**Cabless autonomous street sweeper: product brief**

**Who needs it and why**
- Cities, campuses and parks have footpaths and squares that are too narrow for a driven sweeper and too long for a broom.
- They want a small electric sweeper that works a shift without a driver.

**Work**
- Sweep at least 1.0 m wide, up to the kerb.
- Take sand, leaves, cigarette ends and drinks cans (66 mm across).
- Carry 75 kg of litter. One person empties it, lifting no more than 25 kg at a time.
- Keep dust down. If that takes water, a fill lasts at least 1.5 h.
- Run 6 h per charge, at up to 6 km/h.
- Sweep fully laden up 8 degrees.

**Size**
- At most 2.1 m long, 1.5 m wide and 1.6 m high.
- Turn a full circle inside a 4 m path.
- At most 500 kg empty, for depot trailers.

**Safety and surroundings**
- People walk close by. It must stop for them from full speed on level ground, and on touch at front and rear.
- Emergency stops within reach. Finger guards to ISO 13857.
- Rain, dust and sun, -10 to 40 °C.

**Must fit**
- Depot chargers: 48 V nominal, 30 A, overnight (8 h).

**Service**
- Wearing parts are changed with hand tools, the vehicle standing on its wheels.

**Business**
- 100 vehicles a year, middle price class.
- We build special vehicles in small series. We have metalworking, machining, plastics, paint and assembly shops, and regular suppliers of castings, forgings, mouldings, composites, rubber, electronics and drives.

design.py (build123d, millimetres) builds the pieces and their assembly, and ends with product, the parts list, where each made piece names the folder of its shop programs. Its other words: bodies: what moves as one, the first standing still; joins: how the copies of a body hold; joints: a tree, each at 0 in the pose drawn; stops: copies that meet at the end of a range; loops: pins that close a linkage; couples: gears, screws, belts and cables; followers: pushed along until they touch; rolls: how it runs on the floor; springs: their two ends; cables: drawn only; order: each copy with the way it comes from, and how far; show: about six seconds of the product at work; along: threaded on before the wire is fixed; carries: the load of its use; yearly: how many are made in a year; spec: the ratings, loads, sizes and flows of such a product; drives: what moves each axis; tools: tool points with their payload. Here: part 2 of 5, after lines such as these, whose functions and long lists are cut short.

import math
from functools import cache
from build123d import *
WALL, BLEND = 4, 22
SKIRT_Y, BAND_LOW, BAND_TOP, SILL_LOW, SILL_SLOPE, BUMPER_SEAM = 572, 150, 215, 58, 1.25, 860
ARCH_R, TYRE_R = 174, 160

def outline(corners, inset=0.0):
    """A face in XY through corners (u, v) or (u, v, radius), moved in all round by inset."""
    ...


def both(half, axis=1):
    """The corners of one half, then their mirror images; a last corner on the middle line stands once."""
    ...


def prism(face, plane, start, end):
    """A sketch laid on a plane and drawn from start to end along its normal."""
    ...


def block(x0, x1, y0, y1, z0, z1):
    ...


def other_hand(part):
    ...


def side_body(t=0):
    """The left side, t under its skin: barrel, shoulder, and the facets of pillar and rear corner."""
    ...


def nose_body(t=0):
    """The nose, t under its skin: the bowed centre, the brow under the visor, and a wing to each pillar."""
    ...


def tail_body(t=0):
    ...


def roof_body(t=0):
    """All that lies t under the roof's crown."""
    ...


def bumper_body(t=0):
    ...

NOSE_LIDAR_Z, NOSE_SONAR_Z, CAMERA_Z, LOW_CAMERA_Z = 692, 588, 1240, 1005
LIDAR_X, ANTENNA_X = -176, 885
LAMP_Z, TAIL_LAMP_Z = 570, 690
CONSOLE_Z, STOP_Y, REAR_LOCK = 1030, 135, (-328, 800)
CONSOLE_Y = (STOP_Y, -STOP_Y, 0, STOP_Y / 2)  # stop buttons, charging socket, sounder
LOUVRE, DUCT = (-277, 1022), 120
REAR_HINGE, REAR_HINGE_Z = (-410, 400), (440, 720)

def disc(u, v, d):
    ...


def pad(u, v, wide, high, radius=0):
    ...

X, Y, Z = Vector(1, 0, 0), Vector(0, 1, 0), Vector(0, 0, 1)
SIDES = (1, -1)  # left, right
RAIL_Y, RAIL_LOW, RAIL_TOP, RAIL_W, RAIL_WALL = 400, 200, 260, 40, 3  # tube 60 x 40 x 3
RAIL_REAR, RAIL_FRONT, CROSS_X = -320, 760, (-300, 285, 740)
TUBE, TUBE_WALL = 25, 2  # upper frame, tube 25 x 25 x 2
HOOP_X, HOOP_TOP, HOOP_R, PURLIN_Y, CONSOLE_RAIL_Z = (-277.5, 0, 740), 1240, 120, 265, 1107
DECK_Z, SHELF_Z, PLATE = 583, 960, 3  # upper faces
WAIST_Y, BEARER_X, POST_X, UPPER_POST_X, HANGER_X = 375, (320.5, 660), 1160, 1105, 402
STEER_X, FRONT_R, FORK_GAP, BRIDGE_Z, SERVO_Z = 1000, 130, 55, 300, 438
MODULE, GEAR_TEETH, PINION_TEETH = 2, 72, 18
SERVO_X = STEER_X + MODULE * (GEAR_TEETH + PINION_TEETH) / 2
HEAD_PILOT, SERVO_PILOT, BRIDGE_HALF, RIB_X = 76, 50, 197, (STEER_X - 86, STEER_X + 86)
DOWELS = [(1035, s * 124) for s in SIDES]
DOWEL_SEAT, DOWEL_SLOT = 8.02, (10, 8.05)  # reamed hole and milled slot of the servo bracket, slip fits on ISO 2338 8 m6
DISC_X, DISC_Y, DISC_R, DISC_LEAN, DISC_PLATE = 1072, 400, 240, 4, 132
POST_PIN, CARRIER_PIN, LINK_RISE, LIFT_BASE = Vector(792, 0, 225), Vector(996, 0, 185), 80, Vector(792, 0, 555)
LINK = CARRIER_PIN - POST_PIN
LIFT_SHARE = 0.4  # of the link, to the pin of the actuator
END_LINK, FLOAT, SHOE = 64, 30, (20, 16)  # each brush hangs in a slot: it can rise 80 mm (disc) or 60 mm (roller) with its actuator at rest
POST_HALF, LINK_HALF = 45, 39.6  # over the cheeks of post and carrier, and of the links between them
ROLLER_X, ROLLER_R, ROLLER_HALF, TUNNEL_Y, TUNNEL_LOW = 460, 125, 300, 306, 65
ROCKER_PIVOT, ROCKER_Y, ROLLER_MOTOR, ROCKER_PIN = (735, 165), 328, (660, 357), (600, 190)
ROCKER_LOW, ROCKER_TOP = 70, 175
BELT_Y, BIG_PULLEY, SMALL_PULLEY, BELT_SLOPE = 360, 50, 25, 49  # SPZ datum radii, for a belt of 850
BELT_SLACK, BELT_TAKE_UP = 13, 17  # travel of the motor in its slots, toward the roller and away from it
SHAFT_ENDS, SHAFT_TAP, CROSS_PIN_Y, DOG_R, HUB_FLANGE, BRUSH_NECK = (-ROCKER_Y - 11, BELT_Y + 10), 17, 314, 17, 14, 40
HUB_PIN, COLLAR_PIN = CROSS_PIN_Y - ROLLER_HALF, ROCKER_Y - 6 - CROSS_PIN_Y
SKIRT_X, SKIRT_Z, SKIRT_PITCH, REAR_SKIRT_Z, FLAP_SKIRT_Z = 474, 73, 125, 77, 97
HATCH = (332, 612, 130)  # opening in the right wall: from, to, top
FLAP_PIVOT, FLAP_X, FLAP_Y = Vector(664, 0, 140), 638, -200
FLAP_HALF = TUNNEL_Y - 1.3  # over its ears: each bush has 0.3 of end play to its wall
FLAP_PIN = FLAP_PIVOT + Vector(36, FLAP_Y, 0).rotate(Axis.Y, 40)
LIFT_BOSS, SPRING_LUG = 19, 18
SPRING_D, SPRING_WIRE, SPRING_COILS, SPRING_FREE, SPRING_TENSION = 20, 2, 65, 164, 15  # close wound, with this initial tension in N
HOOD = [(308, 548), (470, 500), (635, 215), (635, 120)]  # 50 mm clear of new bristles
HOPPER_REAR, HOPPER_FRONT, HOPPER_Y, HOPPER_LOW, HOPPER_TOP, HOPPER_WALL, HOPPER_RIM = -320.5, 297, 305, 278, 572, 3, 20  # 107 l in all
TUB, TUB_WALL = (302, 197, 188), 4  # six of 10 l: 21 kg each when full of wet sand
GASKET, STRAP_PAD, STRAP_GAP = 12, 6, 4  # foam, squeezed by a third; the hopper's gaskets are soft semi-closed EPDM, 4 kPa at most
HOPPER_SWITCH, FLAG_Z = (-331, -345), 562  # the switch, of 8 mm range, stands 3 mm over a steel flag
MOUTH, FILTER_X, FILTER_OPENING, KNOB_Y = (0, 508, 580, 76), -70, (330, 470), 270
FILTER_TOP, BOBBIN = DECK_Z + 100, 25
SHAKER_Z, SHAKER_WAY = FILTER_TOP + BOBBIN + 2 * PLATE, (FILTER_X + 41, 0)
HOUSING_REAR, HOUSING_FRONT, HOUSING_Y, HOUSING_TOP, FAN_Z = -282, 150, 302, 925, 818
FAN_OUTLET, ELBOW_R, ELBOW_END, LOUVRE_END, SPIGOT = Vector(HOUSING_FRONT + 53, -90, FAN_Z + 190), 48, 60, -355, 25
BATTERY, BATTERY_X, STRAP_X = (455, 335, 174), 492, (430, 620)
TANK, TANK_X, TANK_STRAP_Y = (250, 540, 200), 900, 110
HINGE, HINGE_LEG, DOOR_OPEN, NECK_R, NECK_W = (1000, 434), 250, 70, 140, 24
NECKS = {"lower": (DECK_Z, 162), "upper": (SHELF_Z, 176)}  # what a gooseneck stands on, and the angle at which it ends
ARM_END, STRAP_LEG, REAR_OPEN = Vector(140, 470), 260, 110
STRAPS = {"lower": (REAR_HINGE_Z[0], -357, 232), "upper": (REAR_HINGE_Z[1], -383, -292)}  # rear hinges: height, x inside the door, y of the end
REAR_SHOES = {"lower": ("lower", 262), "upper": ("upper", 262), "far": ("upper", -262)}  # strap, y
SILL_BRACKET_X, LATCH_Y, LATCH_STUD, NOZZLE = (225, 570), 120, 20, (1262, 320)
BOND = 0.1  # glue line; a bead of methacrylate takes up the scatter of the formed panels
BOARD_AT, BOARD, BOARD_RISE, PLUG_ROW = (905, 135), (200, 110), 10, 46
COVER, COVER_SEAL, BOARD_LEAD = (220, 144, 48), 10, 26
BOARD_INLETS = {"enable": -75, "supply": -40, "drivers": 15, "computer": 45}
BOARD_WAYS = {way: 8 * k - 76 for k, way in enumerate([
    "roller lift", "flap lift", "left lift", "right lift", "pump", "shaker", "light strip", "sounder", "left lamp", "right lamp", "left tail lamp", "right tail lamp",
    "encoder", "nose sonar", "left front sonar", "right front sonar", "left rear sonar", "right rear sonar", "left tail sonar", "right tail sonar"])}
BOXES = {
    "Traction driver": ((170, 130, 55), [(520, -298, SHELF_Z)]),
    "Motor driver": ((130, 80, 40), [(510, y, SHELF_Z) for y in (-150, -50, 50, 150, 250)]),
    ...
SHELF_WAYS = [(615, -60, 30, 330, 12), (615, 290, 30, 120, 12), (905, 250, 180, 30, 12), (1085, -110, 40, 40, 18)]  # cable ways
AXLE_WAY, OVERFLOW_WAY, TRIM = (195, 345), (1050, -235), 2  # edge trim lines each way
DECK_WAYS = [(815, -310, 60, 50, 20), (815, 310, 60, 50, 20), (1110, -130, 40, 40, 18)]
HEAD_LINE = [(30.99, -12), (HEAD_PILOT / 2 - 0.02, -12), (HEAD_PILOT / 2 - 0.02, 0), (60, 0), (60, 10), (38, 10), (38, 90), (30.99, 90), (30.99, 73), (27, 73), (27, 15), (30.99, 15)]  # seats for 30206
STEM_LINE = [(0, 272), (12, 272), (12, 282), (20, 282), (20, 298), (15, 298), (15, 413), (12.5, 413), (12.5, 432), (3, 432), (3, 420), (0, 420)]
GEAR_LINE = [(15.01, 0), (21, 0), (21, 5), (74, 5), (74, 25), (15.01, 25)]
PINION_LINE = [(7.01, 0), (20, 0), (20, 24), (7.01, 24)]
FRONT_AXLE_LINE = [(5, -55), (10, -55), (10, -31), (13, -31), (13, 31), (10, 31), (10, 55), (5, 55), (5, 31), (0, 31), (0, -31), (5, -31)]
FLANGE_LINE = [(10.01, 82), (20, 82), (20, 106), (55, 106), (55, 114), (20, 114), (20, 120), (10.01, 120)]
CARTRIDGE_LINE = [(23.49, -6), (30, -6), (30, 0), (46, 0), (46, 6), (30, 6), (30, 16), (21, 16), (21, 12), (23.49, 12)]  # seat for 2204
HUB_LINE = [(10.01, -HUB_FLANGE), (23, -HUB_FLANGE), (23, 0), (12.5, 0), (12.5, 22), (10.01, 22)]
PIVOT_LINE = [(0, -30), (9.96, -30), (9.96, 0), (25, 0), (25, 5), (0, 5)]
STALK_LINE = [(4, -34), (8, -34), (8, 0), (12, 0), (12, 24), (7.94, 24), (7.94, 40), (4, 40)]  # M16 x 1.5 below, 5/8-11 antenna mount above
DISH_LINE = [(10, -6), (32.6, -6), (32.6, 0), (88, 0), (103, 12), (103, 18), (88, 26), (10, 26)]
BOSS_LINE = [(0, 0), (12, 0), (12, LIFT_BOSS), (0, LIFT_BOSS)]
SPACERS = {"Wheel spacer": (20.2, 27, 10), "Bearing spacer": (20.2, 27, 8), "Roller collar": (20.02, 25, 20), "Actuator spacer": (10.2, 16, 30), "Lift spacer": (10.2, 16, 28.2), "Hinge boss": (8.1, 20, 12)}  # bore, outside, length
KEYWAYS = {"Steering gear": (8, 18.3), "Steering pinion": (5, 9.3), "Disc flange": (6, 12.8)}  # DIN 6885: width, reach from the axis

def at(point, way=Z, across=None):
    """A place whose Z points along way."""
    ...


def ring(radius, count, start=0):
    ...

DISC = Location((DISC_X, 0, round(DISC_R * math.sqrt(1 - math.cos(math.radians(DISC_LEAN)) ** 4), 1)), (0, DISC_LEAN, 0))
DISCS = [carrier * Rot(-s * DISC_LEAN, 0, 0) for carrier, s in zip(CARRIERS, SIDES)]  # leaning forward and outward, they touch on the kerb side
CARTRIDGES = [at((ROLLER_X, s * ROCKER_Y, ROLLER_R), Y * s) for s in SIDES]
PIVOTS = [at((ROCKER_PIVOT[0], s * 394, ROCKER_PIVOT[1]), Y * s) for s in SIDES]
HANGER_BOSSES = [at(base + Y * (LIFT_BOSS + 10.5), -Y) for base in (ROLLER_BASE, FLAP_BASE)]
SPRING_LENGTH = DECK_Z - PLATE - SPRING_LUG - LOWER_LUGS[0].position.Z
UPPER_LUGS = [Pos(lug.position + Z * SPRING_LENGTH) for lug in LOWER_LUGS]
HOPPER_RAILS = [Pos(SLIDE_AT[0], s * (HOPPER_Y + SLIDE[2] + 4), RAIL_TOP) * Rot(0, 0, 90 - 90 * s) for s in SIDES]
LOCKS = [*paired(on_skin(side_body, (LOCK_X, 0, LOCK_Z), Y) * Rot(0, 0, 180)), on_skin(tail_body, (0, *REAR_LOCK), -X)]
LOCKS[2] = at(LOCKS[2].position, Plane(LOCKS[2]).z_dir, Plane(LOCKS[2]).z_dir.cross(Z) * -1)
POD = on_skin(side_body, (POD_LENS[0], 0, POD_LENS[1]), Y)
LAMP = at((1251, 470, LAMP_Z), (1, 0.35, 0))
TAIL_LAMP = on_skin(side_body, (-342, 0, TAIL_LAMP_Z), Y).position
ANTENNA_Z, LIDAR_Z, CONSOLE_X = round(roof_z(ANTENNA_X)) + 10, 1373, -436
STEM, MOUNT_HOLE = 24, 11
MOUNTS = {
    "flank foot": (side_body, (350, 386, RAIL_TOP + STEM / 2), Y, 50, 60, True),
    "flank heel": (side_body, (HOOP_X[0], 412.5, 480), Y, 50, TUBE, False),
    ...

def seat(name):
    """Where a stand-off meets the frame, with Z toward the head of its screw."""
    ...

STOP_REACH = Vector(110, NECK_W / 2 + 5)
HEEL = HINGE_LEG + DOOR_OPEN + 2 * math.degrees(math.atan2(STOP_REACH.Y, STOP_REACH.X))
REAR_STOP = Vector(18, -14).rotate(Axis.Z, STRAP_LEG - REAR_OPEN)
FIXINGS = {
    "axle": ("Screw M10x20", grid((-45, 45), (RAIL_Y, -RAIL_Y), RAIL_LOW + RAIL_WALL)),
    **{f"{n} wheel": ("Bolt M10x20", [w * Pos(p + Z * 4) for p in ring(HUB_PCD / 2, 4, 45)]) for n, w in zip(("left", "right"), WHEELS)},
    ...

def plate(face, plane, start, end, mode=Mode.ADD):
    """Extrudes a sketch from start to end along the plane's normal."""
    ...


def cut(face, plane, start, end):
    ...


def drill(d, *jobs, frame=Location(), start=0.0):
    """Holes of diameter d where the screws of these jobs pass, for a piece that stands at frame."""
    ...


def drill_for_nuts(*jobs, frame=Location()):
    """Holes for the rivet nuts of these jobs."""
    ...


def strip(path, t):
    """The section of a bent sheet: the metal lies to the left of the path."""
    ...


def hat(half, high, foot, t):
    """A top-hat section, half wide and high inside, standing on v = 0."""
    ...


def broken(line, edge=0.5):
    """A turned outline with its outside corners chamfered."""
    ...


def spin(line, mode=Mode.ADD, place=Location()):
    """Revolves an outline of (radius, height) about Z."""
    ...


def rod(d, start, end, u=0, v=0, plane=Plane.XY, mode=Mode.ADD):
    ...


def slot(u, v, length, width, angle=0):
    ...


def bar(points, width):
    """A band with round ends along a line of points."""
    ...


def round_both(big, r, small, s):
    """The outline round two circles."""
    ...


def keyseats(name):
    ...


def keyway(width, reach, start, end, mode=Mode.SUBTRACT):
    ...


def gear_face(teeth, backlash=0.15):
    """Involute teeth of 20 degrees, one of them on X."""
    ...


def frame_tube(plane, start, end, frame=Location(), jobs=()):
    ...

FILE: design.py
def make_console_rail():
    """Backs the tail at its stop buttons and charging socket."""
    return frame_tube(Plane.XZ, TUBE / 2 - RAIL_Y, RAIL_Y - TUBE / 2, Pos(HOOP_X[0], 0, CONSOLE_RAIL_Z), ["console mount"])


def make_shelf_hanger():
    return frame_tube(Plane.XY, SHELF_Z, HOOP_TOP - TUBE / 2)


def make_lower_post():
    return frame_tube(Plane.XY, RAIL_TOP, DECK_Z - PLATE)


def make_upper_post():
    return frame_tube(Plane.XY, DECK_Z, SHELF_Z - PLATE)


def grown(way, by):
    x, y, wide, high, radius = way
    return x, y, wide + 2 * by, high + 2 * by, radius + by


def make_deck():
    """Carries filter, batteries and tank, and the lower hinges of the doors."""
    with BuildPart() as part:
        plate(outline(both([(-350, 387, 10), (754, 387), (754, 446, 5), (900, 446), (925, 464, 10), (1020, 456, 10), (1125, 436, 10), (1185, 330, 10), (1170, 240, 10), (1215, 150, 10), (1225, 0, 10)])), Plane.XY, DECK_Z - PLATE, DECK_Z)
        for way in [(FILTER_X, 0, *FILTER_OPENING, 20), (SERVO_X + 2, 0, 100, 100, 10), *(grown(way, TRIM) for way in DECK_WAYS)]:
            cut(pad(*way), Plane.XY, DECK_Z - PLATE, DECK_Z)
        for d, way in ((28, AXLE_WAY), (28, OVERFLOW_WAY), (18.5, HOPPER_SWITCH)):
            rod(d, DECK_Z - PLATE, DECK_Z, *way, mode=Mode.SUBTRACT)
        drill_for_nuts("housing", "tank straps", "main switch", "water pump", "lidar bracket", "battery straps")
        drill(8.4, "hinge pins")
        drill(6.6, "filter")
        drill(MOUNT_HOLE, "flank toe", "lower nose mount")
    return part.part


def make_shelf():
    """Carries the electronics and the upper hinges of the doors."""
    with BuildPart() as part:
        plate(outline(both([(HANGER_X - 20, 370, 10), (700, 370, 10), (720, 387.5), (752.5, 387.5), (752.5, 412), (900, 412, 10), (965, 446, 10), (1030, 444, 10), (1120, 340, 10), (1125, 240, 10), (1185, 150, 10), (1195, 0, 10)])), Plane.XY, SHELF_Z - PLATE, SHELF_Z)
        for way in SHELF_WAYS:
            cut(pad(*grown(way, TRIM)), Plane.XY, SHELF_Z - PLATE, SHELF_Z)
        drill_for_nuts("board cover", *(name.lower() for name, (_, places) in BOXES.items() if places[0][2] == SHELF_Z))
        drill(3, "board spacers")
        drill(8.4, "hinge pins")
        drill(6.2, "door stops")
        drill(MOUNT_HOLE, "upper nose mount")
    return part.part


def make_lidar_plate():
    with BuildPart() as part:
        plate(pad(LIDAR_X, 0, 90, 2 * PURLIN_Y + 10, 5), Plane.XY, HOOP_TOP + TUBE / 2, HOOP_TOP + TUBE / 2 + 4)
        rod(20, HOOP_TOP, HOOP_TOP + TUBE, LIDAR_X, mode=Mode.SUBTRACT)
        drill(6.6, "roof lidar")
    return part.part


def make_lidar_post():
    """Stands on the frame, clear of the roof."""
    with BuildPart() as part:
        rod(70, HOOP_TOP + TUBE / 2 + 4, LIDAR_Z - 26)
        rod(66, HOOP_TOP, LIDAR_Z, mode=Mode.SUBTRACT)
    return part.part


def make_bumper_plate():
    """Stands close behind the bumper, and takes a blow before the stand-offs do."""
    with BuildPart() as part:
        plate(outline([*both([(1152, 232, 5), (1215, 250, 30), (1240, 400, 10), (1283, 400, 10), (1350, 0, 900)])]), Plane.XY, RAIL_LOW - 4, RAIL_LOW)
        drill(MOUNT_HOLE, "bumper horn")
        drill(10.5, "nozzles")
    return part.part


def make_bumper_stay():
    with BuildPart() as part:
        plate(outline([(680, 402, 4), (755, 402, 4), (755, 452, 8), (918, 462, 6), (918, 502, 6), (680, 495, 20)]), Plane.XY, -2, 2)
        drill(MOUNT_HOLE, "bumper ear", frame=Pos(0, 0, RAIL_LOW - 2))
    return part.part


def make_steering_bridge():
    """Its bore and the bracket's are milled, and two dowels join them: the gears' centres hold to 0.1 mm."""
    with BuildPart() as part:
        plate(strip(both([(-BRIDGE_HALF, RAIL_TOP), (-BRIDGE_HALF, BRIDGE_Z - 6)], 0), 6), Plane.YZ, 904, 1122)
        rod(HEAD_PILOT, BRIDGE_Z - 6, BRIDGE_Z, STEER_X, mode=Mode.SUBTRACT)
        for dowel in DOWELS:
            rod(8, BRIDGE_Z - 6, BRIDGE_Z, *dowel, mode=Mode.SUBTRACT)
        drill(9, "head")
        drill(6, "servo bracket")
        drill(5, "gear guard")
    return part.part


def make_bridge_rib():
    """With one each side of the head, a 2.5 g bump puts 68 MPa on the bridge."""
    with BuildPart() as part:
        plate(outline(both([(60, 248, 100), (170, RAIL_TOP + 2, 100), (BRIDGE_HALF, RAIL_TOP + 2), (BRIDGE_HALF, BRIDGE_Z - 6, 10)], 0)), Plane.YZ, -3, 3)
    return part.part


def make_disc_post():
    """A channel with the pivots of both links and of the actuator."""
    with BuildPart() as part:
        plate(strip([(822, POST_HALF), (RAIL_FRONT, POST_HALF), (RAIL_FRONT, -POST_HALF), (822, -POST_HALF)], 4), Plane.XY, RAIL_LOW + 2, DECK_Z - PLATE)
        for pin in (POST_PIN, POST_PIN + Z * LINK_RISE, LIFT_BASE):
            rod(10.1, -POST_HALF, POST_HALF, pin.X, pin.Z, Plane.XZ, Mode.SUBTRACT)
    return part.part


def make_pivot_hanger():
    """The welding jig holds the pair in line and at their distance."""
    with BuildPart() as part:
        plate(outline(both([(25, RAIL_LOW - ROCKER_PIVOT[1]), (30, -26, 14)], 0)), Plane.XY, -8, 0)
        rod(20.1, -8, 0, mode=Mode.SUBTRACT)
        drill(5, "rocker pivots", frame=PIVOTS[0] * Rot(0, 0, 180))
    return part.part


def hanger(boss, ahead):
    """Hangs under the deck, with the boss of an actuator at its foot."""
    with BuildPart() as part:
        x, y, z = boss.position
        plate(outline([(x + ahead - 45, DECK_Z - PLATE), (x + ahead + 45, DECK_Z - PLATE), (x + 18, z - 18, 12), (x - 18, z - 18, 12)]), Plane.XZ, -y - 6, -y)
    return part.part


def make_lift_hanger():
    return hanger(HANGER_BOSSES[0], 0)


def make_flap_hanger():
    return hanger(HANGER_BOSSES[1], 35)


def lug(high, root):
    """The eye for a spring's hook."""
    with BuildPart() as part:
        plate(outline(both([(root / 2, high), (root / 2, high - 3), (6, 3, 4), (6, -6, 5)], 0)), Plane.XZ, -1.5, 1.5)
        rod(4, -2, 2, plane=Plane.XZ, mode=Mode.SUBTRACT)
    return part.part


def make_spring_lug():
    return lug(SPRING_LUG, 24)


def make_deck_lug():
    return lug(SPRING_LUG, 44)


def make_spring_hanger():
    return lug(DECK_Z - PLATE - UPPER_LUGS[2].position.Z, 30)


def lift_boss():
    """Welded to hangers and rocker, for the pins of the actuators."""
    with BuildPart() as part:
        spin(broken(BOSS_LINE))
        rod(8, 0, LIFT_BOSS, mode=Mode.SUBTRACT)
    return part.part


def make_hanger_boss():
    return lift_boss()


def make_rocker_boss():
    return lift_boss()


def make_hopper_rail():
    """Carries a slide; it has the holes for either side."""
    with BuildPart() as part:
        plate(strip([(-40, 0), (0, 0), (0, 76)], 4), Plane.YZ, -310, 310)
        for place in HOPPER_RAILS:
            drill(6.6, "slide channels", frame=place)
    return part.part


def make_mudguard():
    with BuildPart() as part:
        arch = [(p.X, TYRE_R + p.Y) for p in ring(TYRE_R + 24, 8, 22.5)[3::-1]]
        plate(strip([(arch[0][0], RAIL_LOW + 2), *arch, (arch[-1][0], RAIL_LOW + 2)], 1.5), Plane.XZ, -125, 0)
    return part.part


def make_battery_tray():
    with BuildPart() as part:
        plate(strip([(-BATTERY[0] / 2 - 2.2, 25), (-BATTERY[0] / 2 - 2.2, 0), (BATTERY[0] / 2 + 2.2, 0), (BATTERY[0] / 2 + 2.2, 25)], 1.5), Plane.XZ, -BATTERY[1], BATTERY[1])
    return part.part


def make_tank_tray():
    with BuildPart() as part:
        plate(strip([(-TANK[1] / 2 - 2.2, 40), (-TANK[1] / 2 - 2.2, 0), (TANK[1] / 2 + 2.2, 0), (TANK[1] / 2 + 2.2, 40)], 1.5), Plane.YZ, -90, 90)
        cut(pad(TANK_COCK[0], 40, 44, 42, 8), Plane.XZ, 0, TANK[1])
    return part.part


# ---------------------------------------------------------------- Steering
def make_steering_head():
    with BuildPart() as part:
        spin(broken(HEAD_LINE))
        drill(9, "head", frame=Pos(STEER_X, 0, BRIDGE_Z))
    return part.part


def make_steering_stem():
    with BuildPart() as part:
        spin(broken(STEM_LINE))
        keyseats("Steering stem")
    return part.part


def make_fork_crown():
    with BuildPart() as part:
        plate(pad(0, 0, 84, 2 * FORK_GAP + 28, 8), Plane.XY, 272, 282)
        rod(24.3, 272, 282, mode=Mode.SUBTRACT)
    return part.part


def make_fork_leg():
    with BuildPart() as part:
        plate(outline([(-36, 142), (36, 142), (22, -20, 16), (-22, -20, 16)]), Plane.XZ, -4, 4)
        rod(10.5, -4, 4, plane=Plane.XZ, mode=Mode.SUBTRACT)
    return part.part


def make_front_axle():
    with BuildPart() as part:
        spin(broken(FRONT_AXLE_LINE))
    return part.part


def make_steering_gear():
    with BuildPart() as part:
        spin(broken(GEAR_LINE))
        plate(gear_face(GEAR_TEETH), Plane.XY, -1, 26, Mode.INTERSECT)
        keyway(*KEYWAYS["Steering gear"], 0, 25)
    return part.part


def make_steering_pinion():
    with BuildPart() as part:
        spin(broken(PINION_LINE))
        plate(gear_face(PINION_TEETH), Plane.XY, -1, 26, Mode.INTERSECT)
        keyway(*KEYWAYS["Steering pinion"], 0, 24)
    return part.part


def make_servo_bracket():
    """A hole on the left dowel places it; a slot on the right one, in line with both, keeps it from turning."""
    with BuildPart() as part:
        plate(Pos(0, BRIDGE_Z) * hat(95, SERVO_Z - BRIDGE_Z - 4, 44, 4), Plane.YZ, 914, 1135)
        rod(SERVO_PILOT, SERVO_Z - 4, SERVO_Z, SERVO_X, mode=Mode.SUBTRACT)
        rod(DOWEL_SEAT, BRIDGE_Z, BRIDGE_Z + 4, *DOWELS[0], mode=Mode.SUBTRACT)
        cut(slot(*DOWELS[1], *DOWEL_SLOT, 90), Plane.XY, BRIDGE_Z, BRIDGE_Z + 4)
        rod(14, SERVO_Z - 4, SERVO_Z, STEER_X, mode=Mode.SUBTRACT)
        drill(6.6, "servo bracket")
        drill_for_nuts("servo", "encoder")
    return part.part


def make_gear_guard():
    """Stands round both gears, between bridge and bracket."""
    with BuildPart() as part:
        for wall, mode in ((2, Mode.ADD), (0, Mode.SUBTRACT)):
            plate(round_both(Vector(STEER_X, 0), 80 + wall, Vector(SERVO_X, 0), 26 + wall), Plane.XY, BRIDGE_Z, SERVO_Z - 5, mode)
        for angle in (135, 225):
            plate(Pos(STEER_X, 0) * Rot(0, 0, angle) * pad(91, 0, 20, 18, 3), Plane.XY, BRIDGE_Z, BRIDGE_Z + 4)
        drill(5.5, "gear guard")
    return part.part


def spacer_line(name):
    bore, outside, length = SPACERS[name]
    return [(bore / 2, 0), (outside / 2, 0), (outside / 2, length), (bore / 2, length)]


def spacer(name):
    with BuildPart() as part:
        spin(broken(spacer_line(name), 0.3))
    return part.part


def make_wheel_spacer():
    return spacer("Wheel spacer")


def make_bearing_spacer():
    return spacer("Bearing spacer")


def make_lift_spacer():
    return spacer("Lift spacer")


def make_hinge_boss():
    """Welded under deck and shelf, it holds the hinge pin upright by its shoulder."""
    return spacer("Hinge boss")


def make_actuator_spacer():
    return spacer("Actuator spacer")


# ---------------------------------------------------------------- Disc arms
def make_disc_link():
    """One side of the parallelogram; the actuator reaches the middle pin through the web."""
    with BuildPart() as part:
        plate(strip([(LINK_HALF, -14), (LINK_HALF, 24), (-LINK_HALF, 24), (-LINK_HALF, -14)], 4), Plane.YZ, -15, LINK.length + 15)
        cut(pad(LINK.length * LIFT_SHARE - 8, 0, 76, 30, 6), Plane.XY, 20, 24)
        for x in (0, LINK.length):
            rod(12, -LINK_HALF, LINK_HALF, x, 0, Plane.XZ, Mode.SUBTRACT)
        rod(10.1, -LINK_HALF, LINK_HALF, LINK.length * LIFT_SHARE, 0, Plane.XZ, Mode.SUBTRACT)
    return part.part


def make_disc_carrier():
    with BuildPart() as part:
        plate(strip([(-112, -POST_HALF), (-52, -POST_HALF), (-52, POST_HALF), (-112, POST_HALF)], 4), Plane.XY, DISC_PLATE - 16, 262)
        for rise in (0, LINK_RISE):
            pin = (DISC.inverse() * Pos(CARRIER_PIN + Z * rise)).position
            rod(10.1, -POST_HALF, POST_HALF, pin.X, pin.Z, Plane.XZ, Mode.SUBTRACT)
    return part.part


def make_motor_plate():
    with BuildPart() as part:
        plate(pad(0, 0, 104, 100, 6), Plane.XY, DISC_PLATE - 6, DISC_PLATE)
        rod(40.4, DISC_PLATE - 6, DISC_PLATE, mode=Mode.SUBTRACT)
        drill(6, "left gearmotor", frame=DISCS[0])
    return part.part


def make_disc_flange():
    with BuildPart() as part:
        spin(broken(FLANGE_LINE))
        keyway(*KEYWAYS["Disc flange"], 82, 120)
        drill(6, "left brush", frame=DISCS[0])
    return part.part


def make_float_link():
    """Pinned square in the fork of an actuator's rod. The actuator only lifts: the road pushes the shoe up the slot."""
    with BuildPart() as part:
        plate(outline(both([(-END_LINK - 12, 11, 1), (-END_LINK + 12, 16, 10), (20, 16, 10)])), Plane.XZ, -3, 3)
        cut(pad(-FLOAT / 2, 0, FLOAT + SHOE[0] + 0.2, SHOE[1] + 0.4, 1.5), Plane.XZ, -3, 3)
        rod(10, -3, 3, -END_LINK, 0, Plane.XZ, Mode.SUBTRACT)
    return part.part


def make_float_shoe():
    with BuildPart() as part:
        plate(pad(0, 0, *SHOE, 2), Plane.XZ, -3.2, 3.2)
        plate(pad(0, 0, SHOE[0], SHOE[1] + 10, 2), Plane.XZ, -7.2, -3.2)
        rod(10.2, -8, 4, plane=Plane.XZ, mode=Mode.SUBTRACT)
    return part.part


def make_relief_spring():
    return sleeve(SPRING_D - 2 * SPRING_WIRE, SPRING_D, 0, SPRING_LENGTH)


# ---------------------------------------------------------------- Roller and tunnel
def rocker(corners):
    with BuildPart() as part:
        plate(outline(corners), Plane.XZ, -3, 3)
        rod(60.4, -3, 3, ROLLER_X, ROLLER_R, Plane.XZ, Mode.SUBTRACT)
        rod(30.4, -3, 3, *ROCKER_PIVOT, Plane.XZ, Mode.SUBTRACT)
    return part.part


ROCKER_FOOT = [(410, ROCKER_TOP, 20), (410, ROCKER_LOW, 44), (505, ROCKER_LOW, 80), (763, 140, 24), (763, 190, 20)]


def make_drive_rocker():
    """Carries the motor too, in slots that tension the belt."""
    with BuildPart() as part:
        add(rocker([*ROCKER_FOOT, (700, 190, 12), (680, 285, 20), (722, 310, 15), (722, 420, 15), (604, 420, 15), (590, ROCKER_TOP, 60)]))
        frame = Pos(0, ROCKER_Y - 3, 0)
        drill(6, "cartridges", frame=frame)
        travel, shift = BELT_SLACK + BELT_TAKE_UP, Pos(X.rotate(Axis.Z, BELT_SLOPE) * (BELT_TAKE_UP - BELT_SLACK) / 2)
        cut(shift * slot(*ROLLER_MOTOR, travel + 20, 20, BELT_SLOPE), Plane.XZ, -3, 3)
        for place in FIXINGS["roller motor"][1]:
            cut(shift * slot(place.position.X, place.position.Z, travel + 6.6, 6.6, BELT_SLOPE), Plane.XZ, -3, 3)
    return part.part


def make_idler_rocker():
    with BuildPart() as part:
        add(rocker([*ROCKER_FOOT, (690, 190, 40), (600, 212, 40), (500, ROCKER_TOP, 60)]))
        drill(6, "cartridges", frame=Pos(0, 3 - ROCKER_Y, 0))
    return part.part


def make_cross_shaft():
    with BuildPart() as part:
        rod(30, -384, 384)
        rod(22, -384, 384, mode=Mode.SUBTRACT)
        for s in SIDES:
            rod(23, s * 384, s * 360, mode=Mode.SUBTRACT)
    return part.part


def make_pivot_pin():
    with BuildPart() as part:
        spin(broken(PIVOT_LINE))
        drill(5.5, "rocker pivots", frame=PIVOTS[0])
    return part.part


def make_bearing_cartridge():
    with BuildPart() as part:
        spin(broken(CARTRIDGE_LINE))
        drill(6.6, "cartridges", frame=CARTRIDGES[0])
    return part.part


def make_roller_shaft():
    """Ground bar, 20 h6, in two self-aligning bearings."""
    with BuildPart() as part:
        rod(20, *SHAFT_ENDS)
        for end, s in zip(SHAFT_ENDS, SIDES):
            rod(8, end, end + s * SHAFT_TAP, mode=Mode.SUBTRACT)
            rod(6, -10, 10, 0, s * CROSS_PIN_Y, Plane.XZ, Mode.SUBTRACT)
        keyseats("Roller shaft")
    return part.part


def make_roller_hub():
    """Pinned to the shaft; four more pins in its face hold and drive the halves of the brush."""
    with BuildPart() as part:
        spin(broken(HUB_LINE))
        rod(6, -13, 13, 0, HUB_PIN, Plane.XZ, Mode.SUBTRACT)
        for p in ring(DOG_R, 4, 45):
            rod(6, -HUB_FLANGE, 0, p.X, p.Y, mode=Mode.SUBTRACT)
    return part.part


def make_roller_collar():
    with BuildPart() as part:
        add(spacer("Roller collar"))
        rod(6, -13, 13, 0, COLLAR_PIN, Plane.XZ, Mode.SUBTRACT)
    return part.part


def shaft_slot():
    return slot(ROLLER_X + 1, ROLLER_R + 21, 132, 52, 90)


def tunnel_wall(*lower_edge):
    with BuildPart() as part:
        corners = [(308, TUNNEL_LOW), *lower_edge, (642, TUNNEL_LOW, 4), (684, 125, 10), (684, 156, 10), (642, 190, 20), (642, 217, 10), (474, 506, 10), (308, 554)]
        plate(outline(corners), Plane.XZ, -1, 1)
        cut(shaft_slot(), Plane.XZ, -1, 1)
        rod(6.2, -1, 1, FLAP_PIVOT.X, FLAP_PIVOT.Z, Plane.XZ, Mode.SUBTRACT)
    return part.part


def make_tunnel_wall():
    with BuildPart() as part:
        add(tunnel_wall())
        drill(5.5, "side skirts", frame=Pos(0, TUNNEL_Y + 1, 0))
    return part.part


def make_hatch_wall():
    """With the roller lifted and sill, hatch and clip off, each half of the brush drops and slides out under the rocker."""
    with BuildPart() as part:
        start, end, top = HATCH
        add(tunnel_wall((start, TUNNEL_LOW, 3), (start, top, 8), (end, top, 8), (end, TUNNEL_LOW, 3)))
        cut(pad(ROLLER_X, ROLLER_R, 2 * BRUSH_NECK, BRUSH_NECK + 4, 8), Plane.XZ, -1, 1)
        drill_for_nuts("hatch", frame=Pos(0, -TUNNEL_Y - 1, 0))
    return part.part


def make_tunnel_hatch():
    with BuildPart() as part:
        plate(outline([(310, TUNNEL_LOW, 3), (638, TUNNEL_LOW, 3), (638, 158, 6), (310, 158, 6)]), Plane.XZ, -1, 1)
        cut(shaft_slot(), Plane.XZ, -1, 1)
        frame = Pos(0, -TUNNEL_Y - 3, 0)
        drill(5.5, "side skirts", frame=frame)
        drill(6.6, "hatch", frame=frame)
    return part.part


def make_litter_flap():
    """Carries the front skirt, and swings it forward and up when the cameras see cans or leaves."""
    with BuildPart() as part:
        plate(strip(both([(682, FLAP_HALF), (FLAP_X, FLAP_HALF)]), 4), Plane.XY, 85, 154)
        plate(outline([(630, 85), (664, 85, 4), (680, 128, 10), (680, 154, 12), (650, 154, 10), (650, 128, 2), (630, 128)]), Plane.XZ, -TUNNEL_Y, TUNNEL_Y, Mode.INTERSECT)
        rod(10, -TUNNEL_Y, TUNNEL_Y, FLAP_PIVOT.X, FLAP_PIVOT.Z, Plane.XZ, Mode.SUBTRACT)
        drill(5.5, "front skirt")
    return part.part


def make_flap_lever():
    with BuildPart() as part:
        x, _, z = FLAP_PIN
        plate(outline([(FLAP_X + 4, 94), (x + 10, z - 9, 8), (x + 10, z + 10, 8), (FLAP_X + 4, z + 10)]), Plane.XZ, -3, 3)
        rod(6, -3, 3, x, z, Plane.XZ, Mode.SUBTRACT)
    return part.part


def make_flap_link():
    with BuildPart() as part:
        plate(outline(both([(-END_LINK - 12, 11, 1), (11, 11, 10)])), Plane.XZ, -3, 3)
        for x in (-END_LINK, 0):
            rod(10, -3, 3, x, 0, Plane.XZ, Mode.SUBTRACT)
    return part.part


def make_tunnel_hood():
    with BuildPart() as part:
        plate(strip(HOOD, 2), Plane.XZ, -TUNNEL_Y, TUNNEL_Y)
    return part.part


def make_tunnel_back():
    """The roller turns against the travel, and throws litter up the hood and through this window into the hopper."""
    with BuildPart() as part:
        plate(outline(both([(TUNNEL_Y + 8, TUNNEL_LOW, 5), (TUNNEL_Y + 8, DECK_Z - PLATE, 5)], 0)), Plane.YZ, 305, 308)
        cut(pad(*MOUTH, 20), Plane.YZ, 305, 308)
        drill(6.6, "tunnel", "tunnel top")
        drill_for_nuts("rear skirt")
    return part.part


def flap(length, low, high, pitch):
    """A skirt or its clamp strip, with three holes on v = 0."""
    with BuildPart() as part:
        plate(pad(0, (low + high) / 2, length, high - low, 2), Plane.XY, 0, 3)
        for x in (-pitch, 0, pitch):
            rod(5.5, 0, 3, x, mode=Mode.SUBTRACT)
    return part.part


def make_side_skirt():
    return flap(328, 2 - SKIRT_Z, 8, SKIRT_PITCH)


def make_rear_skirt():
    return flap(606, 2 - REAR_SKIRT_Z, 12, 270)


def make_front_skirt():
    return flap(606, 4 - FLAP_SKIRT_Z, 22, 270)


def make_side_strip():
    return flap(320, -8, 8, SKIRT_PITCH)


def make_cross_strip():
    return flap(580, -10, 10, 270)


# ---------------------------------------------------------------- Hopper, filter housing, straps
def rounded_box(x0, x1, y, z0, z1, radius, t=0):
    box = block(x0 + t, x1 - t, t - y, y - t, z0 + t, z1 - t)
    return box.fillet(radius - t, box.edges())


def tub_body(t=0):
    return rounded_box(-TUB[0] / 2, TUB[0] / 2, TUB[1] / 2, 0, TUB[2], 10, t)


def tub_mouth():
    return pad(0, 0, TUB[0] - 20, TUB[1] - 20, 10)


def tub_grip():
    return pad(0, TUB[2] - 38, 100, 30, 14)


def tank_body(t=0):
    return rounded_box(-TANK[0] / 2, TANK[0] / 2, TANK[1] / 2, 0, TANK[2], 20, t)


TANK_WALL, FILLER, TANK_OUTLET, TANK_OVERFLOW, TANK_COCK = 4, (-40, -205, 60), (60, -205, 16), (85, -160, 22), (-20, 38, 22)


def make_hopper():
    """An open drawer on two slides, whose rim seals under the deck. It stays on the vehicle: the litter leaves in six tubs."""
    with BuildPart() as part:
        under = HOPPER_TOP - HOPPER_WALL
        path = [(HOPPER_REAR - HOPPER_RIM, under), (HOPPER_REAR, under), (HOPPER_REAR, HOPPER_LOW), (HOPPER_FRONT, HOPPER_LOW), (HOPPER_FRONT, HOPPER_TOP), (HOPPER_FRONT - HOPPER_RIM - HOPPER_WALL, HOPPER_TOP)]
        plate(strip(path, HOPPER_WALL), Plane.XZ, HOPPER_WALL - HOPPER_Y, HOPPER_Y - HOPPER_WALL)
        cut(pad(*MOUTH, 20), Plane.YZ, HOPPER_FRONT - 8, HOPPER_FRONT)
        drill(6.6, "hopper handle")
    return part.part


def make_left_hopper_side():
    with BuildPart() as part:
        under = HOPPER_TOP - HOPPER_WALL
        plate(strip([(HOPPER_Y, HOPPER_LOW), (HOPPER_Y, under), (HOPPER_Y + HOPPER_RIM, under)], HOPPER_WALL), Plane.YZ, HOPPER_REAR - HOPPER_RIM, HOPPER_FRONT)
        drill(6.6, "slide bars")
    return part.part

def make_right_hopper_side():
    with BuildPart() as part:
        add(other_hand(make_left_hopper_side()))
        drill_for_nuts("switch flag")
    return part.part


def make_switch_flag():
    with BuildPart() as part:
        x, y = HOPPER_SWITCH
        plate(strip([(-HOPPER_Y, FLAG_Z - 56), (-HOPPER_Y, FLAG_Z), (y - 10, FLAG_Z)], 2), Plane.YZ, x - 9, x + 9)
        drill(5.5, "switch flag")
    return part.part


def make_litter_tub():
    """The rear three are lifted out first; the front three then slide back."""
    with BuildPart() as part:
        add(tub_body())
        add(tub_body(TUB_WALL), mode=Mode.SUBTRACT)
        cut(tub_mouth(), Plane.XY, TUB[2] - 8, TUB[2])
        cut(tub_grip(), Plane.YZ, -TUB[0], TUB[0])
    return part.part


def make_water_tank():
    with BuildPart() as part:
        add(tank_body())
        add(tank_body(TANK_WALL), mode=Mode.SUBTRACT)
        for x, y, d in (FILLER, TANK_OUTLET, TANK_OVERFLOW):
            rod(d, TANK[2] - 8, TANK[2], x, y, mode=Mode.SUBTRACT)
        cut(disc(*TANK_COCK), Plane.XZ, 0, TANK[1])
    return part.part


def gasket(wide, high):
    with BuildPart() as part:
        plate(pad(0, 0, wide + 28, high + 28, 34), Plane.XY, 0, GASKET)
        cut(pad(0, 0, wide, high, 20), Plane.XY, 0, GASKET)
    return part.part


def make_mouth_gasket():
    return gasket(*MOUTH[2:])


def make_deck_gasket():
    return gasket(600, 2 * HOPPER_Y + 10)


def make_roof_gasket():
    """Closes the roof round the lidar's post."""
    return sleeve(72, 104, 0, 3)


def cover_seal(ways, d):
    """Shuts one end of the board's cover; the slits through which the leads are laid in are left out"""
    with BuildPart() as part:
        plate(pad(0, COVER[2] / 2, COVER[0], COVER[2], 2), Plane.XY, 0, COVER_SEAL)
        for x in ways.values():
            rod(d, 0, COVER_SEAL, x, BOARD_RISE + 3 + BOARD_LEAD, mode=Mode.SUBTRACT)
    return part.part


def make_outlet_seal():
    return cover_seal(BOARD_WAYS, 5)


def make_inlet_seal():
    return cover_seal(BOARD_INLETS, 6)


def make_strap_pad():
    with BuildPart() as part:
        plate(pad(0, 0, 28, 200, 4), Plane.XY, 0, STRAP_PAD)
    return part.part


def make_hopper_latch():
    """Rides up the hopper's round edge and holds it on the gasket; the locking nut sets its friction."""
    with BuildPart() as part:
        plate(outline([(-15, -25, 14), (15, -25, 14), (15, 80, 14), (-15, 80, 14)]), Plane.XY, 0, 6)
        rod(8.3, 0, 6, mode=Mode.SUBTRACT)
    return part.part


def make_filter_housing():
    with BuildPart() as part:
        plate(Pos(0, DECK_Z) * hat(HOUSING_Y - 2, HOUSING_TOP - DECK_Z - 2, 46, 2), Plane.YZ, HOUSING_REAR, HOUSING_FRONT)
        drill(5.5, "housing")
        rod(20, HOUSING_TOP - 2, HOUSING_TOP, *SHAKER_WAY, mode=Mode.SUBTRACT)
    return part.part


def housing_end():
    return outline(both([(HOUSING_Y + 4, DECK_Z), (HOUSING_Y + 4, HOUSING_TOP + 4, 6)], 0))


def make_fan_wall():
    """Its slots keep fingers from the impeller, 21 mm behind them (ISO 13857)."""
    with BuildPart() as part:
        plate(housing_end(), Plane.YZ, HOUSING_FRONT, HOUSING_FRONT + 3)
        for z in range(-55, 56, 11):
            cut(slot(0, FAN_Z + z, 2 * round(math.sqrt(65**2 - z * z)), 8), Plane.YZ, HOUSING_FRONT, HOUSING_FRONT + 3)
        drill_for_nuts("fan")
    return part.part


def make_housing_frame():
    with BuildPart() as part:
        plate(housing_end(), Plane.YZ, HOUSING_REAR - 3, HOUSING_REAR)
        cut(pad(0, 750, 560, 300, 10), Plane.YZ, HOUSING_REAR - 3, HOUSING_REAR)
        drill_for_nuts("housing cover")
    return part.part


def make_housing_cover():
    with BuildPart() as part:
        plate(pad(0, 752, 606, 330, 8), Plane.YZ, HOUSING_REAR - 5, HOUSING_REAR - 3)
        drill(6.6, "housing cover")
    return part.part


def make_filter_clamp():
    with BuildPart() as part:
        plate(strip([(-14, 0), (26, 0), (26, 20)], PLATE), Plane.XZ, -KNOB_Y - 8, KNOB_Y + 8)
        for y in (-KNOB_Y, 0, KNOB_Y):
            rod(6.6, 0, PLATE, 0, y, mode=Mode.SUBTRACT)
    return part.part


def make_shaker_bar():
    """Stands over the filter clamps on two rubber bobbins, and lays its rounded edges across the pleats."""
    with BuildPart() as part:
        plate(strip(both([(-37, FILTER_TOP - 4), (-37, SHAKER_Z - PLATE)], 0), PLATE), Plane.YZ, FILTER_X - 118, FILTER_X + 118)
        plate(pad(FILTER_X, 0, 330, 50, 8), Plane.XY, SHAKER_Z - PLATE, SHAKER_Z)
        drill(6.6, "shaker bar")
        drill_for_nuts("shaker")
    return part.part


def strap(half, high, foot, t, width, reach, d):
    with BuildPart() as part:
        plate(hat(half, high, foot, t), Plane.YZ, -width / 2, width / 2)
        for s in SIDES:
            rod(d, 0, t, 0, s * reach, mode=Mode.SUBTRACT)
    return part.part


def make_battery_strap():
    return strap(BATTERY[1] + 0.9, BATTERY[2] + 1.5 + STRAP_GAP, 38, 3, 40, 350, 6.6)


def make_tank_strap():
    return strap(TANK[0] / 2 + 0.7, TANK[2] + 1.5 + STRAP_GAP, 28, 2, 30, 143, 5.5)


def make_board_cover():
    return strap(COVER[0] / 2, COVER[2], 28, 2, COVER[1], COVER[0] / 2 + 18, 5.5)


def make_lidar_bracket():
    with BuildPart() as part:
        add(strap(70, NOSE_LIDAR_Z - 42 - DECK_Z, 28, 2, 50, 88, 5.5))
        drill(5.5, "nose lidar", frame=Pos(1200, 0, DECK_Z))
    return part.part


def make_sill_bracket():
    with BuildPart() as part:
        plate(strip([(382, RAIL_LOW - 3), (450, RAIL_LOW - 3), (SKIRT_Y - WALL - BOND - 3, 135), (SKIRT_Y - WALL - BOND - 3, 80)], 3), Plane.YZ, -26, 26)
        drill_for_nuts("sill brackets", frame=Pos(SILL_BRACKET_X[0], 0, 0))
    return part.part


def make_belt_guard():
    """A skid under the big pulley, welded to the drive rocker: it rides over what it meets."""
    with BuildPart() as part:
        plate(strip([(620, 100), (506, ROCKER_LOW), (425, ROCKER_LOW), (392, 100)], 3), Plane.XZ, -BELT_Y - 14, 6 - ROCKER_Y)
    return part.part


def make_pulley_guard():
    """Stands on the left rail, between the belt and a hand in the door."""
    with BuildPart() as part:
        plate(strip([(ROCKER_Y + 12, 420), (BELT_Y + 22, 420), (BELT_Y + 22, RAIL_TOP), (RAIL_Y + 18, RAIL_TOP)], 2), Plane.YZ, 450, 722)
        drill(6.6, "pulley guard")
        rod(24, RAIL_TOP, RAIL_TOP + 2, SILL_BRACKET_X[1], RAIL_Y, mode=Mode.SUBTRACT)
    return part.part


def make_control_board():
    with BuildPart() as part:
        plate(pad(0, 0, *BOARD), Plane.XY, 0, 1.6)
        drill(3.2, "board", frame=Pos(*BOARD_AT, SHELF_Z + BOARD_RISE))
    return part.part


def make_lidar_dish():
    with BuildPart() as part:
        spin(broken(DISH_LINE))
        drill(6.6, "roof lidar", frame=Pos(LIDAR_X, 0, LIDAR_Z - 26))
    return part.part


def make_antenna_stalk():
    with BuildPart() as part:
        spin(broken(STALK_LINE))
    return part.part


# ---------------------------------------------------------------- Printed fittings
def lining(body, region):
    """The part of a region that lies in a 5 mm layer bonded inside a panel."""
    return (region & body(WALL + BOND)).cut(body(WALL + 5))


def stand_off(name):
    with BuildPart() as part:
        body, root, way, size, _, _ = MOUNTS[name]
        plane = Plane(at(root, way))
        plate(pad(0, 0, STEM, STEM, 3), plane, 0, 260)
        add(body(WALL + 2), mode=Mode.INTERSECT)
        add(lining(body, prism(disc(0, 0, size), plane, 20, 260)))
        rod(8, 0, -15, plane=Plane(seat(name)), mode=Mode.SUBTRACT)
    return part.part


def make_left_flank_foot():
    return stand_off("flank foot")


def make_right_flank_foot():
    return other_hand(stand_off("flank foot"))


def make_left_flank_heel():
    return stand_off("flank heel")


def make_right_flank_heel():
    return other_hand(stand_off("flank heel"))


def make_left_flank_toe():
    return stand_off("flank toe")


def make_right_flank_toe():
    return other_hand(stand_off("flank toe"))


def make_left_rear_eave():
    return stand_off("rear eave")


def make_right_rear_eave():
    return other_hand(stand_off("rear eave"))


def make_left_front_eave():
    return stand_off("front eave")


def make_right_front_eave():
    return other_hand(stand_off("front eave"))


def make_left_quarter_mount():
    return stand_off("quarter mount")


def make_right_quarter_mount():
    return other_hand(stand_off("quarter mount"))


def make_left_door_strike():
    return stand_off("door strike")


def make_right_door_strike():
    return other_hand(stand_off("door strike"))


def make_left_sill_mount():
    return stand_off("sill mount")


def make_right_sill_mount():
    return other_hand(stand_off("sill mount"))


def make_left_bumper_horn():
    return stand_off("bumper horn")


def make_right_bumper_horn():
    return other_hand(stand_off("bumper horn"))


def make_left_bumper_ear():
    return stand_off("bumper ear")


def make_right_bumper_ear():
    return other_hand(stand_off("bumper ear"))


def make_left_lower_nose_mount():
    return stand_off("lower nose mount")


def make_right_lower_nose_mount():
    return other_hand(stand_off("lower nose mount"))


def make_left_upper_nose_mount():
    return stand_off("upper nose mount")


def make_right_upper_nose_mount():
    return other_hand(stand_off("upper nose mount"))


def make_left_tail_mount():
    return stand_off("tail mount")


def make_right_tail_mount():
    return other_hand(stand_off("tail mount"))


def make_left_tail_strike():
    return stand_off("tail strike")


def make_right_tail_strike():
    return other_hand(stand_off("tail strike"))


def make_left_console_mount():
    return stand_off("console mount")


def make_right_console_mount():
    return other_hand(stand_off("console mount"))


def make_left_valance_mount():
    return stand_off("valance mount")


def make_right_valance_mount():
    return other_hand(stand_off("valance mount"))


def make_left_rear_roof_mount():
    return stand_off("rear roof mount")


def make_right_rear_roof_mount():
    return other_hand(stand_off("rear roof mount"))


def make_left_front_roof_mount():
    return stand_off("front roof mount")


def make_right_front_roof_mount():
    return other_hand(stand_off("front roof mount"))


def neck_face(width, start, end):
    """A band about the axis of a door's hinge, between two angles."""
    wedge = outline([(0, 0), *((p.X, p.Y) for a in (start, (start + end) / 2, end) for p in ring(300, 1, a))])
    return disc(0, 0, 2 * NECK_R + width).cut(disc(0, 0, 2 * NECK_R - width)) & wedge


def gooseneck(level):
    """The arm of a concealed hinge, which swings round the edge of the door opening."""
    with BuildPart() as part:
        z, end = NECKS[level]
        plate(neck_face(NECK_W, end, HINGE_LEG), Plane.XY, -4, 4)
        plate(Rot(0, 0, HINGE_LEG) * slot(NECK_R / 2, 0, NECK_R + NECK_W, NECK_W), Plane.XY, -4, 4)
    return part.part


def make_lower_gooseneck():
    with BuildPart() as part:
        add(gooseneck("lower"))
        rod(10, -4, 4, mode=Mode.SUBTRACT)
        drill(6, "left lower shoe", frame=Pos(*HINGE, DECK_Z + 5))
    return part.part


def make_upper_gooseneck():
    """Runs on along the door to the lock, and has the heel that stops it open."""
    with BuildPart() as part:
        add(gooseneck("upper"))
        plate(Rot(0, 0, HEEL) * slot(STOP_REACH.X / 2 + 2, 0, STOP_REACH.X + 4 + NECK_W, NECK_W), Plane.XY, -4, 4)
        plate(bar([ring(NECK_R, 1, NECKS["upper"][1])[0], ARM_END - HINGE], 22), Plane.XY, -4, 4)
        rod(10, -4, 4, mode=Mode.SUBTRACT)
        drill(6, "left upper shoe", "left far shoe", frame=Pos(*HINGE, SHELF_Z + 5))
    return part.part


def shoe(face, body, foot, z, job):
    """Bonded inside a door and screwed to the arm of its hinge; foot is the plan of the bond."""
    with BuildPart() as part:
        plate(face, Plane.XY, z + 9, z + 21)
        add(body(WALL + 2), mode=Mode.INTERSECT)
        add(lining(body, block(*foot, z - 10, z + 40)))
        drill(6.6, job)
    return part.part


def door_shoe(level):
    z, end = NECKS[level]
    return shoe(Pos(*HINGE) * neck_face(18, 130, end + 18), side_body, (792, 876, 400, 560), z, f"left {level} shoe")


def rear_shoe(name):
    level, y = REAR_SHOES[name]
    z, x, _ = STRAPS[level]
    return shoe(pad(x - 19, y, 60, 52, 4), tail_body, (-460, -300, y - 42, y + 42), z, f"{name} rear shoe")


def make_left_lower_shoe():
    return door_shoe("lower")


def make_left_upper_shoe():
    return door_shoe("upper")


def make_left_far_shoe():
    return shoe(pad(ARM_END.X + 30, ARM_END.Y + 18, 56, 60, 4), side_body, (128, 212, 400, 560), SHELF_Z, "left far shoe")


def make_right_lower_shoe():
    return other_hand(make_left_lower_shoe())


def make_right_upper_shoe():
    return other_hand(make_left_upper_shoe())


def make_right_far_shoe():
    return other_hand(make_left_far_shoe())


def make_lower_rear_shoe():
    return rear_shoe("lower")


def make_upper_rear_shoe():
    return rear_shoe("upper")


def make_far_rear_shoe():
    return rear_shoe("far")


def make_hinge_arm():
    """The fixed half of a rear hinge: welded to the rear hoop, it reaches through a slot in the tail."""
    with BuildPart() as part:
        reach = HOOP_X[0] - TUBE / 2 - REAR_HINGE[0]
        plate(outline([(reach, -11), (reach, 11), (14, 11, 6), (2, 31, 8), (-19, 31, 8), (-19, -11, 10)]), Plane.XY, -8, 0)
        rod(6, -8, 0, mode=Mode.SUBTRACT)
        rod(6, -8, 0, REAR_STOP.X, REAR_STOP.Y, mode=Mode.SUBTRACT)
    return part.part


def hinge_strap(level):
    """Passes through a notch in the rear door, and runs on inside it."""
    with BuildPart() as part:
        z, x, end = STRAPS[level]
        plate(bar([(0, 0), ring(50, 1, STRAP_LEG)[0], Vector(x, 320) - REAR_HINGE, Vector(x, end) - REAR_HINGE], 18), Plane.XY, 1, 9)
        rod(24, 1, 9)
        rod(10, 1, 9, mode=Mode.SUBTRACT)
        drill(6, *(f"{name} rear shoe" for name, (on, _) in REAR_SHOES.items() if on == level), frame=Pos(*REAR_HINGE, z))
    return part.part


def make_lower_hinge_strap():
    return hinge_strap("lower")


def make_upper_hinge_strap():
    return hinge_strap("upper")


def make_left_handle():
    with BuildPart() as part:
        level = Plane(LOCKS[0])
        loft([level.offset(-2) * slot(26, 0, 128, 54), level.offset(12) * slot(26, 0, 120, 46)], ruled=True)
        add(side_body(-BOND), mode=Mode.SUBTRACT)
        cut(pad(72, 0, 80, 70), level, -3, 1.2)
        cut(slot(48, 0, 60, 24), level, 6, 12)
        rod(19.4, -3, 12, plane=level, mode=Mode.SUBTRACT)
    return part.part


def make_right_handle():
    return other_hand(make_left_handle())


def make_rear_handle():
    with BuildPart() as part:
        level = Plane(LOCKS[2])
        loft([level.offset(-4) * slot(-36, 0, 128, 54), level.offset(12) * slot(-36, 0, 120, 46)], ruled=True)
        add(tail_body(-BOND), mode=Mode.SUBTRACT)
        cut(slot(-55, 0, 60, 24), level, 6, 12)
        rod(19.4, -5, 12, plane=level, mode=Mode.SUBTRACT)
    return part.part


def make_sonar_holder():
    with BuildPart() as part:
        loft([Plane.XY.offset(0.05) * pad(0, 0, 74, 50, 8), Plane.XY.offset(5) * pad(0, 0, 64, 42, 6)], ruled=True)
        rod(27, -10, 2)
        rod(21.1, -10, 5, mode=Mode.SUBTRACT)
    return part.part


def make_left_pod():
    """The camera housing on the shoulder, relieved over the blend of the pillar."""
    with BuildPart() as part:
        level = Plane(origin=POD.position, x_dir=Plane(POD).z_dir.cross(Z) * -1, z_dir=Plane(POD).z_dir)
        foot = [(-172, -34, 8), (-58, 62, 8), (128, 66, 5), (30, -30, 12)]
        crown = [(-118, -14, 8), (-50, 44, 8), (70, 46, 5), (12, -14, 12)]
        loft([level.offset(-5) * outline(foot), level.offset(18) * outline(crown)], ruled=True)
        loft([level.offset(-5) * outline(foot, 4.5), level.offset(15.5) * outline(crown, 1)], ruled=True, mode=Mode.SUBTRACT)
        plate(disc(0, 0, 30), Plane(at(POD.position, Y)), -15, 26)
        add(side_body(-BOND), mode=Mode.SUBTRACT)
        add(side_body(-0.6) & block(884, 1010, 340, 460, 1120, 1270), mode=Mode.SUBTRACT)
        rod(22, -20, 26, plane=Plane(at(POD.position, Y)), mode=Mode.SUBTRACT)
    return part.part


def make_right_pod():
    return other_hand(make_left_pod())


def lamp_face(corners, inset=0, depth=0):
    """A sketch on the face of the lamp blister, as (outward, up) from the lamp."""
    return Plane(origin=LAMP.position, x_dir=Z.cross(Plane(LAMP).z_dir), z_dir=Plane(LAMP).z_dir).offset(-depth) * outline(corners, inset)


BLISTER, BLISTER_ROOT = both([(-46, -84, 4), (36, -34, 8)]), both([(440, -56, 4), (478, -28, 8)])
BLISTER_HOLLOW = both([(-24, -70, 4), (35, -34, 8)])
LAMP_INSERT = both([(-40, -66, 3), (24, -27, 6)])


def make_left_blister():
    with BuildPart() as part:
        for face, inset, depth, mode in ((BLISTER, 0, 0, Mode.ADD), (BLISTER_HOLLOW, 3, 6, Mode.SUBTRACT)):
            loft([Plane.YZ.offset(1118 + depth) * outline(BLISTER_ROOT, inset).translate((0, LAMP_Z)), lamp_face(face, inset, depth)], ruled=True, mode=mode)
        add(side_body(-BOND), mode=Mode.SUBTRACT)
        extrude(lamp_face(LAMP_INSERT), 3, dir=-Plane(LAMP).z_dir, mode=Mode.SUBTRACT)
        rod(17, -30, 0, plane=Plane(LAMP), mode=Mode.SUBTRACT)
    return part.part


def make_right_blister():
    return other_hand(make_left_blister())


def make_lamp_insert():
    with BuildPart() as part:
        plate(outline(LAMP_INSERT, 0.3), Plane.XY, BOND - 3, 0)
        rod(16, -3, 0, mode=Mode.SUBTRACT)
    return part.part


def make_left_tail_lens():
    """Printed in clear red."""
    with BuildPart() as part:
        level = Plane(at(TAIL_LAMP, Y))
        loft([level.offset(-14) * pad(-8, 0, 56, 100, 10), level.offset(12) * pad(-6, 0, 38, 76, 10)], ruled=True)
        add(side_body(-BOND), mode=Mode.SUBTRACT)
        add(side_body(-1) & block(-368, -334, 400, 560, 600, 800), mode=Mode.SUBTRACT)
        rod(16, -15, 9, plane=level, mode=Mode.SUBTRACT)
    return part.part


def make_right_tail_lens():
    return other_hand(make_left_tail_lens())


def make_nose_bezel():
    with BuildPart() as part:
        loft([Plane.YZ.offset(1262) * pad(0, NOSE_LIDAR_Z + 14, 214, 176, 40), Plane.YZ.offset(1314) * pad(0, NOSE_LIDAR_Z + 2, 176, 116, 20)], ruled=True)
        loft([Plane.YZ.offset(1262) * pad(0, NOSE_LIDAR_Z + 14, 207, 169, 36.5), Plane.YZ.offset(1311) * pad(0, NOSE_LIDAR_Z + 2.7, 171, 112, 17.5)], ruled=True, mode=Mode.SUBTRACT)
        plate(pad(0, NOSE_LIDAR_Z, 141, 91, 12.5), Plane.YZ, 1296, 1312)
        add(nose_body(-BOND), mode=Mode.SUBTRACT)
        cut(pad(0, NOSE_LIDAR_Z, 136, 86, 10), Plane.YZ, 1250, 1320)
    return part.part


def make_tail_console():
    """Holds the stop buttons, the charging socket and the sounder"""
    with BuildPart() as part:
        plate(pad(0, CONSOLE_Z, 354, 78, 21), Plane.YZ, CONSOLE_X, -400)
        add(tail_body(-BOND), mode=Mode.SUBTRACT)
        cut(pad(0, CONSOLE_Z, 345, 69, 16.5), Plane.YZ, CONSOLE_X + 4, -400)
        for y in CONSOLE_Y:
            rod(22.3, CONSOLE_X, -400, y, CONSOLE_Z, Plane.YZ, Mode.SUBTRACT)
    return part.part


def make_fan_elbow():
    """Turns the fan's outlet toward the tail"""
    with BuildPart() as part:
        end = ELBOW_END - FAN_OUTLET.X
        plate(pad(0, 0, 88.4, 116.4, 2), Plane.XY, -15, 2)
        for wall, mode in ((2, Mode.ADD), (0, Mode.SUBTRACT)):
            section, bore = pad(0, 0, 76 + 2 * wall, 104 + 2 * wall, 4 + wall), disc(0, ELBOW_R, DUCT - 4 + 2 * wall)
            revolve(section, Axis((-ELBOW_R, 0, 0), -Y), 90, mode=mode)
            loft([section.rotate(Axis((-ELBOW_R, 0, 0), -Y), 90), Plane.YZ.offset(end + SPIGOT + 5) * bore], ruled=True, mode=mode)
            plate(bore, Plane.YZ, end, end + SPIGOT + 5, mode)
        cut(pad(0, 0, 84.4, 112.4), Plane.XY, -15, 0)
    return part.part


def make_louvre():
    """Lets the filtered air out through the tail"""
    with BuildPart() as part:
        face = -422
        for z in range(-48, 65, 16):
            plate(Pos(face, LOUVRE[1] + z) * outline([(0, -12), (16, -2), (16, 0.4), (0, -9.6)]), Plane.XZ, -LOUVRE[0] - DUCT, -LOUVRE[0] + DUCT)
        rod(DUCT - 2, face, LOUVRE_END, *LOUVRE, Plane.YZ, Mode.INTERSECT)
        plate(disc(*LOUVRE, DUCT) - disc(*LOUVRE, DUCT - 4), Plane.YZ, face, LOUVRE_END)
        add((prism((disc(*LOUVRE, DUCT + 28) - disc(*LOUVRE, DUCT - 2)).face(), Plane.YZ, -450, LOUVRE_END) & tail_body(-3)) - tail_body(-BOND))
    return part.part


def make_antenna_base():
    with BuildPart() as part:
        spin([(8.2, -16), (52, -16), (47, -4, 10), (28, 0), (8.2, 0)])
        add(Pos(-ANTENNA_X, 0, -ANTENNA_Z) * roof_body(-BOND), mode=Mode.SUBTRACT)
        rod(43, -22, -4)
        rod(16.4, -22, 0, mode=Mode.SUBTRACT)
    return part.part


def make_chin():
    """The keel under the middle of the bumper."""
    with BuildPart() as part:
        plate(outline(both([(185, BAND_LOW + 6), (185, BAND_LOW - 2, 3), (30, 112, 20)], 0)), Plane.YZ, 1300, 1400)
        plate(pad(0, 167, 370, 34), Plane.YZ, 1300, 1400)
        add(bumper_body(WALL + BOND), mode=Mode.INTERSECT)
        add(bumper_body(WALL + 5), mode=Mode.SUBTRACT)
    return part.part


# ---------------------------------------------------------------- Moulded wheel trims
COVER_UNDER = [(4.5, 4), (15.5, 4, 2), (17.5, 72, 2), (99, 72, 60), (120, 67.4), (120.1, 66), (123, 66)]
COVER_FACE = [(122.9, 69.8, 2), (100, 75, 63), (14.5, 75, 5), (12.5, 7), (4.5, 7)]
CAP_UNDER = [(4.5, 7), (12.2, 7, 1), (14.2, 75.1, 5.3), (100, 75.1, 63), (116, 71.5)]
CAP_FACE = [(116, 74), (100.3, 77.6, 65), (11.7, 77.6, 7.8), (9.7, 10), (4.5, 10)]


def make_wheel_cover():
    with BuildPart() as part:
        spin(COVER_UNDER + COVER_FACE)
    return part.part


def make_wheel_cap():
    """The U-shaped field of the wheel trim, open to the rim; its screw holds both."""
    with BuildPart() as part:
        spin(CAP_UNDER + CAP_FACE)
        plate(outline([(-50, -50, 49), (140, -62), (140, 62), (-50, 50, 49)]), Plane.XY, 0, 80, Mode.INTERSECT)
    return part.part


# ---------------------------------------------------------------- Bought units, modelled to their outside sizes
def tap(d, depth, places):
    """Blind holes that open at these places, against their Z."""
    add([Solid.make_cylinder(d / 2, depth, Plane(p * Pos(0, 0, -depth))) for p in places], mode=Mode.SUBTRACT)
